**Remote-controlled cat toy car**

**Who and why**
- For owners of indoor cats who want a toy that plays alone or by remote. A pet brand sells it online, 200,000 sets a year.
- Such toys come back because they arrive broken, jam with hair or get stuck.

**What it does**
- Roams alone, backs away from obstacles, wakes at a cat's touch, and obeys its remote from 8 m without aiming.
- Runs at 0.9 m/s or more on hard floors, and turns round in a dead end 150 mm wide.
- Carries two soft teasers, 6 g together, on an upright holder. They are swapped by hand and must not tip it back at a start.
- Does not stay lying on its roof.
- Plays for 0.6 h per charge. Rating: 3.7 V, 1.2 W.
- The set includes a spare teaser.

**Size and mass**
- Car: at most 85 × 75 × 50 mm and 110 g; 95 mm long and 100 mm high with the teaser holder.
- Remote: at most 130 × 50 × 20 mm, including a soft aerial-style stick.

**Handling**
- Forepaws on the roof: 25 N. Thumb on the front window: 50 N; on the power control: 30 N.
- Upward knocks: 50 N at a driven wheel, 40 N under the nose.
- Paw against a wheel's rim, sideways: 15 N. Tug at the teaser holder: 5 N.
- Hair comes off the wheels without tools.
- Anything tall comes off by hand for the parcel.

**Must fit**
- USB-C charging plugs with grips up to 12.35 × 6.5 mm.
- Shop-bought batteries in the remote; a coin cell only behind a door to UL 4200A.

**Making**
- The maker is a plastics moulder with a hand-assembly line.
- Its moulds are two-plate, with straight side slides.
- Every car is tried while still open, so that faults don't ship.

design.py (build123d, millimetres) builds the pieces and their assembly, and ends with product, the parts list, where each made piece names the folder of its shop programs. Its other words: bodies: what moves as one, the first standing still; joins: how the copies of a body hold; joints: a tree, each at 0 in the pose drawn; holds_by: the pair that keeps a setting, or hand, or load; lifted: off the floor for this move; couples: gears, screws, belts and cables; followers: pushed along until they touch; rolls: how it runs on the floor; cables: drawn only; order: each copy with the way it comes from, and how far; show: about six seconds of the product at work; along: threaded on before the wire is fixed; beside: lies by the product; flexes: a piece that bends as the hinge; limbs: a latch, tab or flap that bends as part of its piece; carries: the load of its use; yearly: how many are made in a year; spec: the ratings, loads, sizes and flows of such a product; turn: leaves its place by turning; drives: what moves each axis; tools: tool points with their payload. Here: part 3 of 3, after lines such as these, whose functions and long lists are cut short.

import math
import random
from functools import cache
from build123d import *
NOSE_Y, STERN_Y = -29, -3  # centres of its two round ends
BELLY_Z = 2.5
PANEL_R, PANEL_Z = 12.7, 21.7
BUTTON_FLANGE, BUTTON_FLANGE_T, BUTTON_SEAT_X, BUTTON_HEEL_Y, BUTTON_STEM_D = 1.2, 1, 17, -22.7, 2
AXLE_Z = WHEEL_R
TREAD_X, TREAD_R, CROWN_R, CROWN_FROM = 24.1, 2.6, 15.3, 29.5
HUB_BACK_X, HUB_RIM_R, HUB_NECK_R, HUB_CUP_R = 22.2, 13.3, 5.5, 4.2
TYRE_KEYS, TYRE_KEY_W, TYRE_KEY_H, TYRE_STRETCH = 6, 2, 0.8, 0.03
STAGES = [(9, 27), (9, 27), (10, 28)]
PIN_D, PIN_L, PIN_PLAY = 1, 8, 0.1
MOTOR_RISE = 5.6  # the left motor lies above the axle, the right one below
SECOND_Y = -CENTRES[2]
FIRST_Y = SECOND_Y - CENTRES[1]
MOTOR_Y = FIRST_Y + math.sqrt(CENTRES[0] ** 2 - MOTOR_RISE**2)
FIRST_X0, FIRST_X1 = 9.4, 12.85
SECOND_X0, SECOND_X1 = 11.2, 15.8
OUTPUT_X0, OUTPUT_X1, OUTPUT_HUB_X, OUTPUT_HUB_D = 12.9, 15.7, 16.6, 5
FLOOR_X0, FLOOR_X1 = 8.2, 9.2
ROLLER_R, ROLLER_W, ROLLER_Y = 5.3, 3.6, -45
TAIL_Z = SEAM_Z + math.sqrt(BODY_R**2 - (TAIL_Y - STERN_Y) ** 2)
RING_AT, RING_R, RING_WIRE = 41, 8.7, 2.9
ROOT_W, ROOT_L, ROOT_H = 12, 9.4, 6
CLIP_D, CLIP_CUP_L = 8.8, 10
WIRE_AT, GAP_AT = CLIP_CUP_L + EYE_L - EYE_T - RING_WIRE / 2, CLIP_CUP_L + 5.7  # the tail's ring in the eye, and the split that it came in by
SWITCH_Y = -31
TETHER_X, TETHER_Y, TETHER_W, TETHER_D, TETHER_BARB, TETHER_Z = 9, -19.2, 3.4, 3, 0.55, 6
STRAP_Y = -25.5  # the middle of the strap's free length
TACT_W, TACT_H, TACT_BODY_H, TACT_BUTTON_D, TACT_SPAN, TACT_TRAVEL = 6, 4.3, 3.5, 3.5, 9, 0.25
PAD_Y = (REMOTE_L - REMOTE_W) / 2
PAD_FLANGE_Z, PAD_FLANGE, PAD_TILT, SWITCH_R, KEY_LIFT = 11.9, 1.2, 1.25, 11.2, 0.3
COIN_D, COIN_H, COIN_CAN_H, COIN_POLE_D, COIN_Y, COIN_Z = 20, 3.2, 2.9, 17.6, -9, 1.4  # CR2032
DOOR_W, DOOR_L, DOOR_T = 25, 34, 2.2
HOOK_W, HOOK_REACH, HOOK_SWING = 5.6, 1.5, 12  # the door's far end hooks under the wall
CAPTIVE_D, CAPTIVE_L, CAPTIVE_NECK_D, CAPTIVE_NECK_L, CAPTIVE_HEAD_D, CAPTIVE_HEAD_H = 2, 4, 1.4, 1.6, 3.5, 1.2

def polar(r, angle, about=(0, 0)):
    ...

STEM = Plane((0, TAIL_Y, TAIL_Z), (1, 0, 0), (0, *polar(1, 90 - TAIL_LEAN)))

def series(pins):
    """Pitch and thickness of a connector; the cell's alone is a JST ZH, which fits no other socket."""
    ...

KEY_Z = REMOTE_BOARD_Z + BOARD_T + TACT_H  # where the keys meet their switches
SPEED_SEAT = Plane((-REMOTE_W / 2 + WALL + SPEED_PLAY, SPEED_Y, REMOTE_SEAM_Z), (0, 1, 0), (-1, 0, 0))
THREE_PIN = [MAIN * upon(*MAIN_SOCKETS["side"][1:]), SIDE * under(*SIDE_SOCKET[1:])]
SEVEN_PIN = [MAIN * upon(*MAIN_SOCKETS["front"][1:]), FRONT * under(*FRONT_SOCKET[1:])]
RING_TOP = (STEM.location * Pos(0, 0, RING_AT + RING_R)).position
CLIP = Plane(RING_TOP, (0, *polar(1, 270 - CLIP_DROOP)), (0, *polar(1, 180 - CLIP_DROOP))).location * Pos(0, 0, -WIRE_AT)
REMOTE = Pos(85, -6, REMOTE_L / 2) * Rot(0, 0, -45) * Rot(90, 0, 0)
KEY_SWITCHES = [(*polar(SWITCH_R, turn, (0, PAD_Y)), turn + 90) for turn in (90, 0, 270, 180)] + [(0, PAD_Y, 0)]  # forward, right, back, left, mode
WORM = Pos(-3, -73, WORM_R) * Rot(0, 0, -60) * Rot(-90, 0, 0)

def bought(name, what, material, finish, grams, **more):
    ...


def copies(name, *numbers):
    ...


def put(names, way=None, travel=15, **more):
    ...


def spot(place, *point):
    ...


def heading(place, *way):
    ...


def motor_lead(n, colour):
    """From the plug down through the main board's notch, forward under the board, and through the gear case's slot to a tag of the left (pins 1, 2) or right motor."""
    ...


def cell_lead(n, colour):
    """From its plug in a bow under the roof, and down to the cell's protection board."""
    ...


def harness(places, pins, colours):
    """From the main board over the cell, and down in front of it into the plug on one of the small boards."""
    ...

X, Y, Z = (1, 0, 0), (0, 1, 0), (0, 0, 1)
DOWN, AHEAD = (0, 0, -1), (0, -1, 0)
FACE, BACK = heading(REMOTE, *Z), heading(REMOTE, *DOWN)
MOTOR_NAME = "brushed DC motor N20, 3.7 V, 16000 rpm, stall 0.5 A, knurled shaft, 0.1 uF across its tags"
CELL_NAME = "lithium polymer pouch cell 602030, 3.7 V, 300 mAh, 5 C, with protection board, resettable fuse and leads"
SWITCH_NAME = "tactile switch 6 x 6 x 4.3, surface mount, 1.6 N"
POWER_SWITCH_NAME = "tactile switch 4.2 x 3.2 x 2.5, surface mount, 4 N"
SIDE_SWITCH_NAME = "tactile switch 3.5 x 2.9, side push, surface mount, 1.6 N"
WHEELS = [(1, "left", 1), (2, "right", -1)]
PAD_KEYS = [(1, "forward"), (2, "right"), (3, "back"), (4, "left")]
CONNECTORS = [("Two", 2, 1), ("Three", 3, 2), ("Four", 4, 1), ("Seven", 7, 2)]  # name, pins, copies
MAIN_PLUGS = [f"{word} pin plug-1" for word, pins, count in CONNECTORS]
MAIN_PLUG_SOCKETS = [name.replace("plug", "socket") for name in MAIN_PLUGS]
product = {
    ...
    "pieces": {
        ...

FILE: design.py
        **bought("Captive screw", f"captive screw M{CAPTIVE_D} x {CAPTIVE_L}, waisted shank, cross recess", "steel, nickel plated", "nickel", 0.16,
                 threads=[{"male": True, "d": CAPTIVE_D, "pitch": 0.4, "from": [0, 0, -CAPTIVE_NECK_L], "to": [0, 0, -CAPTIVE_L]}]),
        "Gear pin": {"bought": f"ISO2338 {PIN_D}x{PIN_L}"},
        **bought("Motor", MOTOR_NAME, "steel, nickel plated", "nickel", 3.9),
        **bought("Motor rotor", MOTOR_NAME, "steel and copper", "steel", 1.6),
        **bought("Cell", CELL_NAME, "foil pouch, lithium polymer", "silver foil", 7.2),
        **bought("Cell protection", CELL_NAME, "circuit board under polyimide tape", "yellow tape", 0.5),
        **bought("Coin cell", "lithium coin cell CR2032, 3 V, 0.22 Ah", "nickel steel can with filling", "steel", 3),
        **bought("Switch", SWITCH_NAME, "pa6", "black plastic", 0.25),
        **bought("Switch button", SWITCH_NAME, "pom", "grey plastic", 0.025),
        **bought("Power switch", POWER_SWITCH_NAME, "pa6", "black plastic", 0.06),
        **bought("Power switch button", POWER_SWITCH_NAME, "pom", "grey plastic", 0.008),
        **bought("Side switch", SIDE_SWITCH_NAME, "pa6", "black plastic", 0.04),
        **bought("Side switch button", SIDE_SWITCH_NAME, "pom", "grey plastic", 0.005),
        **bought("Charging socket", "USB-C receptacle, 6 pins, 5 V 3 A", "stainless steel", "steel", 0.5),
        **bought("Infrared emitter", "infrared LED 3 mm, 940 nm, 20 mA", "epoxy", "clear", 0.1),
        **bought("Infrared receiver", "infrared receiver module IRM-H638T, 38 kHz, 940 nm, daylight filter, 3.3 V", "epoxy", "black plastic", 0.13),
        **{k: v for word, pins, count in CONNECTORS for part in ("socket", "plug")
           for k, v in bought(f"{word} pin {part}", f"JST {'ZH' if pins == 2 else 'SH'} {part}, {pins} pins, {series(pins)[0]} mm pitch, top entry, 1 A", "pa6", "#efe8d2 plastic", round(0.015 * (pins + 2) * series(pins)[0], 2)).items()},
        **bought("Tuft", "tinsel tassel, 35 mm", "polyester cloth", "#8fdbe6 plastic", 1),
        **bought("Worm", "plush worm, 16 x 120", "polyester plush cloth", "#d4f01e plastic", 1.5),
    },

    "bodies": {
        "car": ["Lower shell-1"],
        **{f"{side} {name}": [f"{piece}-{n}" for piece in pieces] for n, side, s in WHEELS for name, pieces in (
            ("wheel", ("Output shaft", "Output gear", "Hub", "Hub cap", "Tyre")), ("second cluster", ("Second cluster",)), ("first cluster", ("First cluster",)), ("rotor", ("Motor rotor", "Pinion")))},
        "roller": ["Roller-1"],
        "power button": ["Power button-1", "Power switch button-1"],
        "charging cover": ["Charging cover-1"],
        "ring pad": ["Ring pad-1"],
        **{f"{name} switch": [f"Switch button-{n}"] for n, name in PAD_KEYS},
        "mode key": ["Centre key-1", "Switch button-5"],
        "speed key": ["Speed key-1", "Side switch button-1"],
    },
    "joins": [
        ["Visor-1", "Upper shell-1", "glue"],
        *[[f"{side} panel-1", f"{half} shell-1", "snap"] for side in ("Left", "Right") for half in ("Lower", "Upper")],
        ["Charging cover-1", "Lower shell-1", "snap"],
        ["Insert-1", "Remote back-1", "press"],
        ["Captive screw-1", "Cell door-1", "snap"],
        ["Roller pin-1", "Roller holder-1", "press"],
        ["Tail-1", "Upper shell-1", "snap"],
        ["Teaser clip-1", "Tail-1", "linked"],
        ["Tuft-1", "Teaser clip-1", "glue"],
        ["Worm-1", "Teaser clip-2", "glue"],
        ["Cell protection-1", "Cell-1", "solder"],
        ["Cell tape-1", "Cell-1", "glue"],
        ["Cell tape-1", "Lower shell-1", "glue"],
        ["Sensor baffle-1", "Front board-1", "glue"],
        *[[f"{a}-{n}", f"{b}-{n}", how] for n in (1, 2) for a, b, how in (
            ("Pinion", "Motor rotor", "press"), ("Output gear", "Output shaft", "press"), ("Hub", "Output shaft", "snap"), ("Hub cap", "Hub", "glue"))],
        *[[f"Gear pin-{n}", f"Case half-{(n + 1) // 2}", "press"] for n in (1, 2, 3, 4)],
        *[[part, "Main board-1", "solder"] for part in MAIN_PLUG_SOCKETS],
        *[[part, "Front board-1", "solder"] for part in ("Infrared emitter-1", "Infrared receiver-1", "Seven pin socket-2")],
        *[[part, "Side board-1", "solder"] for part in ("Power switch-1", "Charging socket-1", "Three pin socket-2")],
        *[[part, "Remote board-1", "solder"] for part in (*copies("Switch", 1, 2, 3, 4, 5), "Side switch-1", "Minus contact-1", "Plus contact-1")],
        *[[f"{word} pin plug-{n}", f"{word} pin socket-{n}", "press"] for word, pins, count in CONNECTORS for n in range(1, count + 1)],  # friction locks that pull apart by hand
    ],
    "joints": [
        *[{"name": f"{side} {name}", "type": "hinge", "on": "car", "moves": f"{side} {name}", "at": [s * x, y, AXLE_Z + s * rise], "axis": X} for n, side, s in WHEELS for name, x, y, rise in (
            ("wheel", OUTPUT_X0, 0, 0), ("second cluster", SECOND_X0, SECOND_Y, 0), ("first cluster", FIRST_X0, FIRST_Y, 0), ("rotor", FLOOR_X0, MOTOR_Y, MOTOR_RISE))],
        {"name": "roller", "type": "hinge", "on": "car", "moves": "roller", "at": [0, ROLLER_Y, ROLLER_R], "axis": X},
        {"name": "power button", "type": "slide", "on": "car", "moves": "power button", "at": [BUTTON_SEAT_X, SWITCH_Y, PANEL_Z], "axis": [-1, 0, 0], "range": [0, TACT_TRAVEL]},
        {"name": "charging cover", "type": "hinge", "on": "car", "moves": "charging cover", "at": [TETHER_X, STRAP_Y, BELLY_Z], "axis": X, "range": [0, 120], "flexes": "Charging cover-1", "lifted": True,
         "holds_by": ["Charging cover-1", "Lower shell-1"]},
        {"name": "ring pad", "type": "ball", "on": "car", "moves": "ring pad", "at": spot(REMOTE, 0, PAD_Y, KEY_Z), "axis": FACE, "range": {"tilt": [-PAD_TILT, PAD_TILT], "lean": [-PAD_TILT, PAD_TILT], "turn": [-0.5, 0.5]}},
        *[{"name": f"{name} switch", "type": "slide", "on": "car", "moves": f"{name} switch", "at": spot(REMOTE, *KEY_SWITCHES[n - 1][:2], KEY_Z), "axis": BACK, "range": [0, TACT_TRAVEL]} for n, name in PAD_KEYS],
        {"name": "mode key", "type": "slide", "on": "car", "moves": "mode key", "at": spot(REMOTE, 0, PAD_Y, KEY_Z), "axis": BACK, "range": [0, TACT_TRAVEL]},
        {"name": "speed key", "type": "slide", "on": "car", "moves": "speed key", "at": spot(REMOTE, *SPEED_SEAT.origin), "axis": heading(REMOTE, 1, 0, 0), "range": [0, TACT_TRAVEL]},
    ],
    "followers": [{"joint": f"{name} switch", "between": [f"Switch button-{n}", "Ring pad-1"], "toward": -1} for n, name in PAD_KEYS],
    "couples": [{"follows": f"{side} {fast}", "drive": f"{side} {slow}", "ratio": -wheel / pinion, "between": [f"{small}-{n}", f"{large}-{n}"]} for n, side, s in WHEELS
                for fast, slow, small, large, (pinion, wheel) in (
                    ("second cluster", "wheel", "Second cluster", "Output gear", STAGES[2]),
                    ("first cluster", "second cluster", "First cluster", "Second cluster", STAGES[1]),
                    ("rotor", "first cluster", "Pinion", "First cluster", STAGES[0]))],
    # 2 mN m an ampere at the motor, through 25.2 to 1 at 75%: 0.14 A on a rug, 0.43 A at the bridge's limit, less 0.05 A idle. On a hard floor it runs at 1 m/s.
    # The controller ramps every start and reversal at 0.14 A, which keeps the nose down; the full current is for throwing the fallen car upright.
    "drives": [{"joint": f"{side} wheel", "by": [f"Motor-{n}", f"Motor rotor-{n}"], "rated": 0.0034, "peak": 0.014, "speed": 3180, "brake": False} for n, side, s in WHEELS],
    "rolls": {"along": AHEAD, "wheels": [["left wheel", "Tyre-1"], ["right wheel", "Tyre-2"], ["roller", "Roller-1"]]},
    "limbs": [{"name": "tail", "of": "Tail-1", "box": [[-RING_R - RING_WIRE, STERN_Y, TAIL_Z + ROOT_H + 1], [RING_R + RING_WIRE, RING_TOP.Y + RING_WIRE, RING_TOP.Z + RING_WIRE]],
               "at": spot(STEM.location, 0, 0, ROOT_H + 1), "axis": X, "range": [-45, 45], "with": ["Teaser clip-1", "Tuft-1"]}],
    "tools": [{"on": "Tail-1", "at": list(RING_TOP), "payload_kg": 0.006}],  # two teasers
    "beside": ["Remote back-1", "Worm-1", "Teaser clip-2"],
    # Rails: VBUS 5 V 0.15 A from the charging socket, through the three-wire harness to the charger on the main board.
    #   VBAT 3.7 V 0.91 A peak from the cell, through its own 1 A plug to the double bridge and the regulator. 3.3 V 0.06 A from the regulator to the logic.
    # Each motor: its own 1.5 A bridge, by two leads of the four-pin plug; the bridge brakes it by a short. There are no encoders.
    #   A 0.47 ohm shunt makes the bridge chop at 0.43 A, also in a reversal; the controller reads each shunt, and stops after half a second over 0.28 A.
    # Infrared emitter (38 kHz bursts), receiver and lamp: controller pins, by the seven-wire harness. The accelerometer stands on the main board.
    #   The pin that wakes the bridges also feeds the receiver, 1.2 mA at most, so the sleeping car draws only about 0.015 mA.
    # Power button: a controller input, by the three-wire harness; it puts both bridges to sleep, as do VBUS, a cell under 3 V, a stall, the watchdog and five idle minutes.
    # Remote: 3 V 0.015 A from the CR2032, through its two contacts.
    # Every lead stays with the lower shell, inboard of the seam and the screw posts, and no two plugs of the main board are alike.
    "cables": [
        *[motor_lead(n, colour) for n, colour in enumerate(("red", "blue", "white", "black"), 1)],
        cell_lead(1, "red"),
        cell_lead(2, "black"),
        *harness(THREE_PIN, 3, ("red", "black", "yellow")),
        *harness(SEVEN_PIN, 7, ("red", "black", "white", "yellow", "orange", "green", "blue")),
    ],
    # The car is built and tried in the open lower shell; the upper shell carries only the visor
    "order": [
        put("Lower shell-1"),
        {"group": "nose wheel", "steps": [put("Roller holder-1"), put("Roller-1", DOWN), put("Roller pin-1", X)]},
        put("@nose wheel", DOWN),
        put("Nose weight-1", Z, 25),
        put("Long screw-1", Z, 25),
        put("Charging cover-1", DOWN),
        {"group": "side board", "steps": [put("Side board-1"), put(["Power switch-1", "Power switch button-1"], X), put(["Charging socket-1", "Three pin socket-2"], (-1, 0, 0)), put("Three pin plug-2", (-1, 0, 0))]},
        put("@side board", Z, 30),
        {"group": "front board", "steps": [put("Front board-1"), put(["Infrared emitter-1", "Infrared receiver-1"], AHEAD), put("Sensor baffle-1", AHEAD), put("Seven pin socket-2", Y), put("Seven pin plug-2", Y)]},
        put("@front board", Z, 30),
        put("Power button-1", Z, 25),
        {"group": "drive", "steps": [
            put("Case half-2"), put(["Motor-2", "Motor rotor-2"], X, 25), put(["Motor-1", "Motor rotor-1"], X, 25), put("Case half-1", X, 25),
            *[step for n, side, s in WHEELS for out in [(s, 0, 0)] for step in (
                put(f"Pinion-{n}", out), put(copies("Gear pin", 2 * n - 1, 2 * n), out), put(f"First cluster-{n}", out), put(f"Second cluster-{n}", out),
                {"group": f"{side} shaft", "steps": [put(f"Output shaft-{n}"), put(f"Output gear-{n}", (-s, 0, 0))]},
                put(f"@{side} shaft", out), put(f"Gear cover-{n}", out, 25), put(copies("Screw", 3 + 2 * n, 4 + 2 * n), out))]]},
        put("@drive", Z, 35),
        put(copies("Screw", 9, 10), Z, 25),
        {"group": "main board", "steps": [put("Main board-1"), put(MAIN_PLUG_SOCKETS, Z)]},
        put("@main board", Z),
        put(copies("Screw", 11, 12), Z),
        {"group": "cell", "steps": [put(["Cell-1", "Cell protection-1"]), put("Cell tape-1", Y)]},
        put("@cell", Z, 40),  # it goes in leaning forward, and is then pressed back onto its tape
        put(MAIN_PLUGS[1:], Z),
        put(MAIN_PLUGS[0], Z),
        {"group": "roof", "steps": [put("Upper shell-1"), put("Visor-1", (0, -0.7, 0.7))]},
        put("@roof", Z, 30),
        put(copies("Screw", 1, 2, 3, 4), DOWN, 38),
        put("Left panel-1", X, 20),
        put("Right panel-1", (-1, 0, 0), 20),
        *[step for n, side, s in WHEELS for out in [(s, 0, 0)] for step in (
            {"group": f"{side} wheel", "steps": [put(f"Hub-{n}"), put(f"Tyre-{n}", out), put(f"Hub cap-{n}", out)]}, put(f"@{side} wheel", out))],
        put("Tail-1", Z),
        {"group": "tuft", "steps": [put("Teaser clip-1"), put("Tuft-1", heading(CLIP, 0, 0, -1))]},
        put("@tuft", path=[heading(CLIP, 0, 0, WIRE_AT - GAP_AT), heading(CLIP, -2 * CLIP_D, 0, 0)]),
        {"group": "worm", "steps": [put("Teaser clip-2"), put("Worm-1", heading(WORM, 0, 0, -1), 10)]},
        put("@worm", Z),
        {"group": "remote", "steps": [
            put("Remote front-1"), put("Ring pad-1", BACK), put("Centre key-1", BACK), put(["Speed key-1", "Remote rod-1"], BACK),
            {"group": "remote board", "steps": [put("Remote board-1"), *[put([f"Switch-{n}", f"Switch button-{n}"], FACE) for n in (1, 2, 3, 4, 5)],
                                                 put(["Side switch-1", "Side switch button-1"], FACE), put(["Minus contact-1", "Plus contact-1"], BACK)]},
            put("@remote board", BACK),
            {"group": "remote back", "steps": [put("Remote back-1"), put("Insert-1", BACK)]},
            put("@remote back", BACK), put(copies("Screw", 13, 14), BACK), put("Coin cell-1", BACK),
            put("Cell door-1", turn={"at": spot(REMOTE, 0, COIN_Y - DOOR_L / 2, 0), "axis": heading(REMOTE, -1, 0, 0), "angle": HOOK_SWING}, path=[heading(REMOTE, 0, *polar(4, -HOOK_SWING)), heading(REMOTE, 0, 0, -15)]),
            put("Captive screw-1", BACK)]},
        put("@remote", Z),
    ],
    "show": [
        {"move": {"power button": TACT_TRAVEL}, "seconds": 0.3},
        {"move": {"power button": 0}, "light": True, "seconds": 0.3},
        {"move": {"roll": -150, "tail": 25, "ring pad.tilt": PAD_TILT}, "seconds": 1.4},
        {"move": {"tail": -30, "ring pad.tilt": 0, "speed key": TACT_TRAVEL}, "seconds": 0.4},
        {"move": {"roll": -20, "tail": -15, "speed key": 0}, "seconds": 0.9},
        {"move": {"tail": 35, "mode key": TACT_TRAVEL}, "seconds": 0.3},
        {"move": {"roll": -110, "tail": 15, "mode key": 0}, "seconds": 0.9},
        {"move": {"tail": -30}, "seconds": 0.3},
        {"move": {"roll": 0, "tail": 0}, "seconds": 1.2},
    ],
    "carries": [{"on": ["Upper shell-1"], "newtons": 25}],  # a cat with its forepaws on the roof
    "spec": {
        "grams": 112,
        "volts": 3.7, "watts": 1.2, "run_hours": 0.6,
        "loads": [  # a thumb on the button and on the visor, a knock on the roller and on a wheel, a paw against a wheel's rim, a cat's tug at the tail
            {"joint": "power button", "newtons": 30},
            {"on": "Visor-1", "newtons": 50, "way": [0, 0.7, -0.7]},
            {"on": "Roller-1", "newtons": 40, "way": Z},
            {"on": "Hub-1", "newtons": 50, "way": Z},
            {"on": "Hub-2", "newtons": 15, "way": X, "at": [-TREAD_X, 0, AXLE_Z + HUB_RIM_R - TYRE_KEY_H]},
            {"on": "Tail-1", "newtons": 5, "way": heading(STEM.location, *Z)},
        ],
    },
}
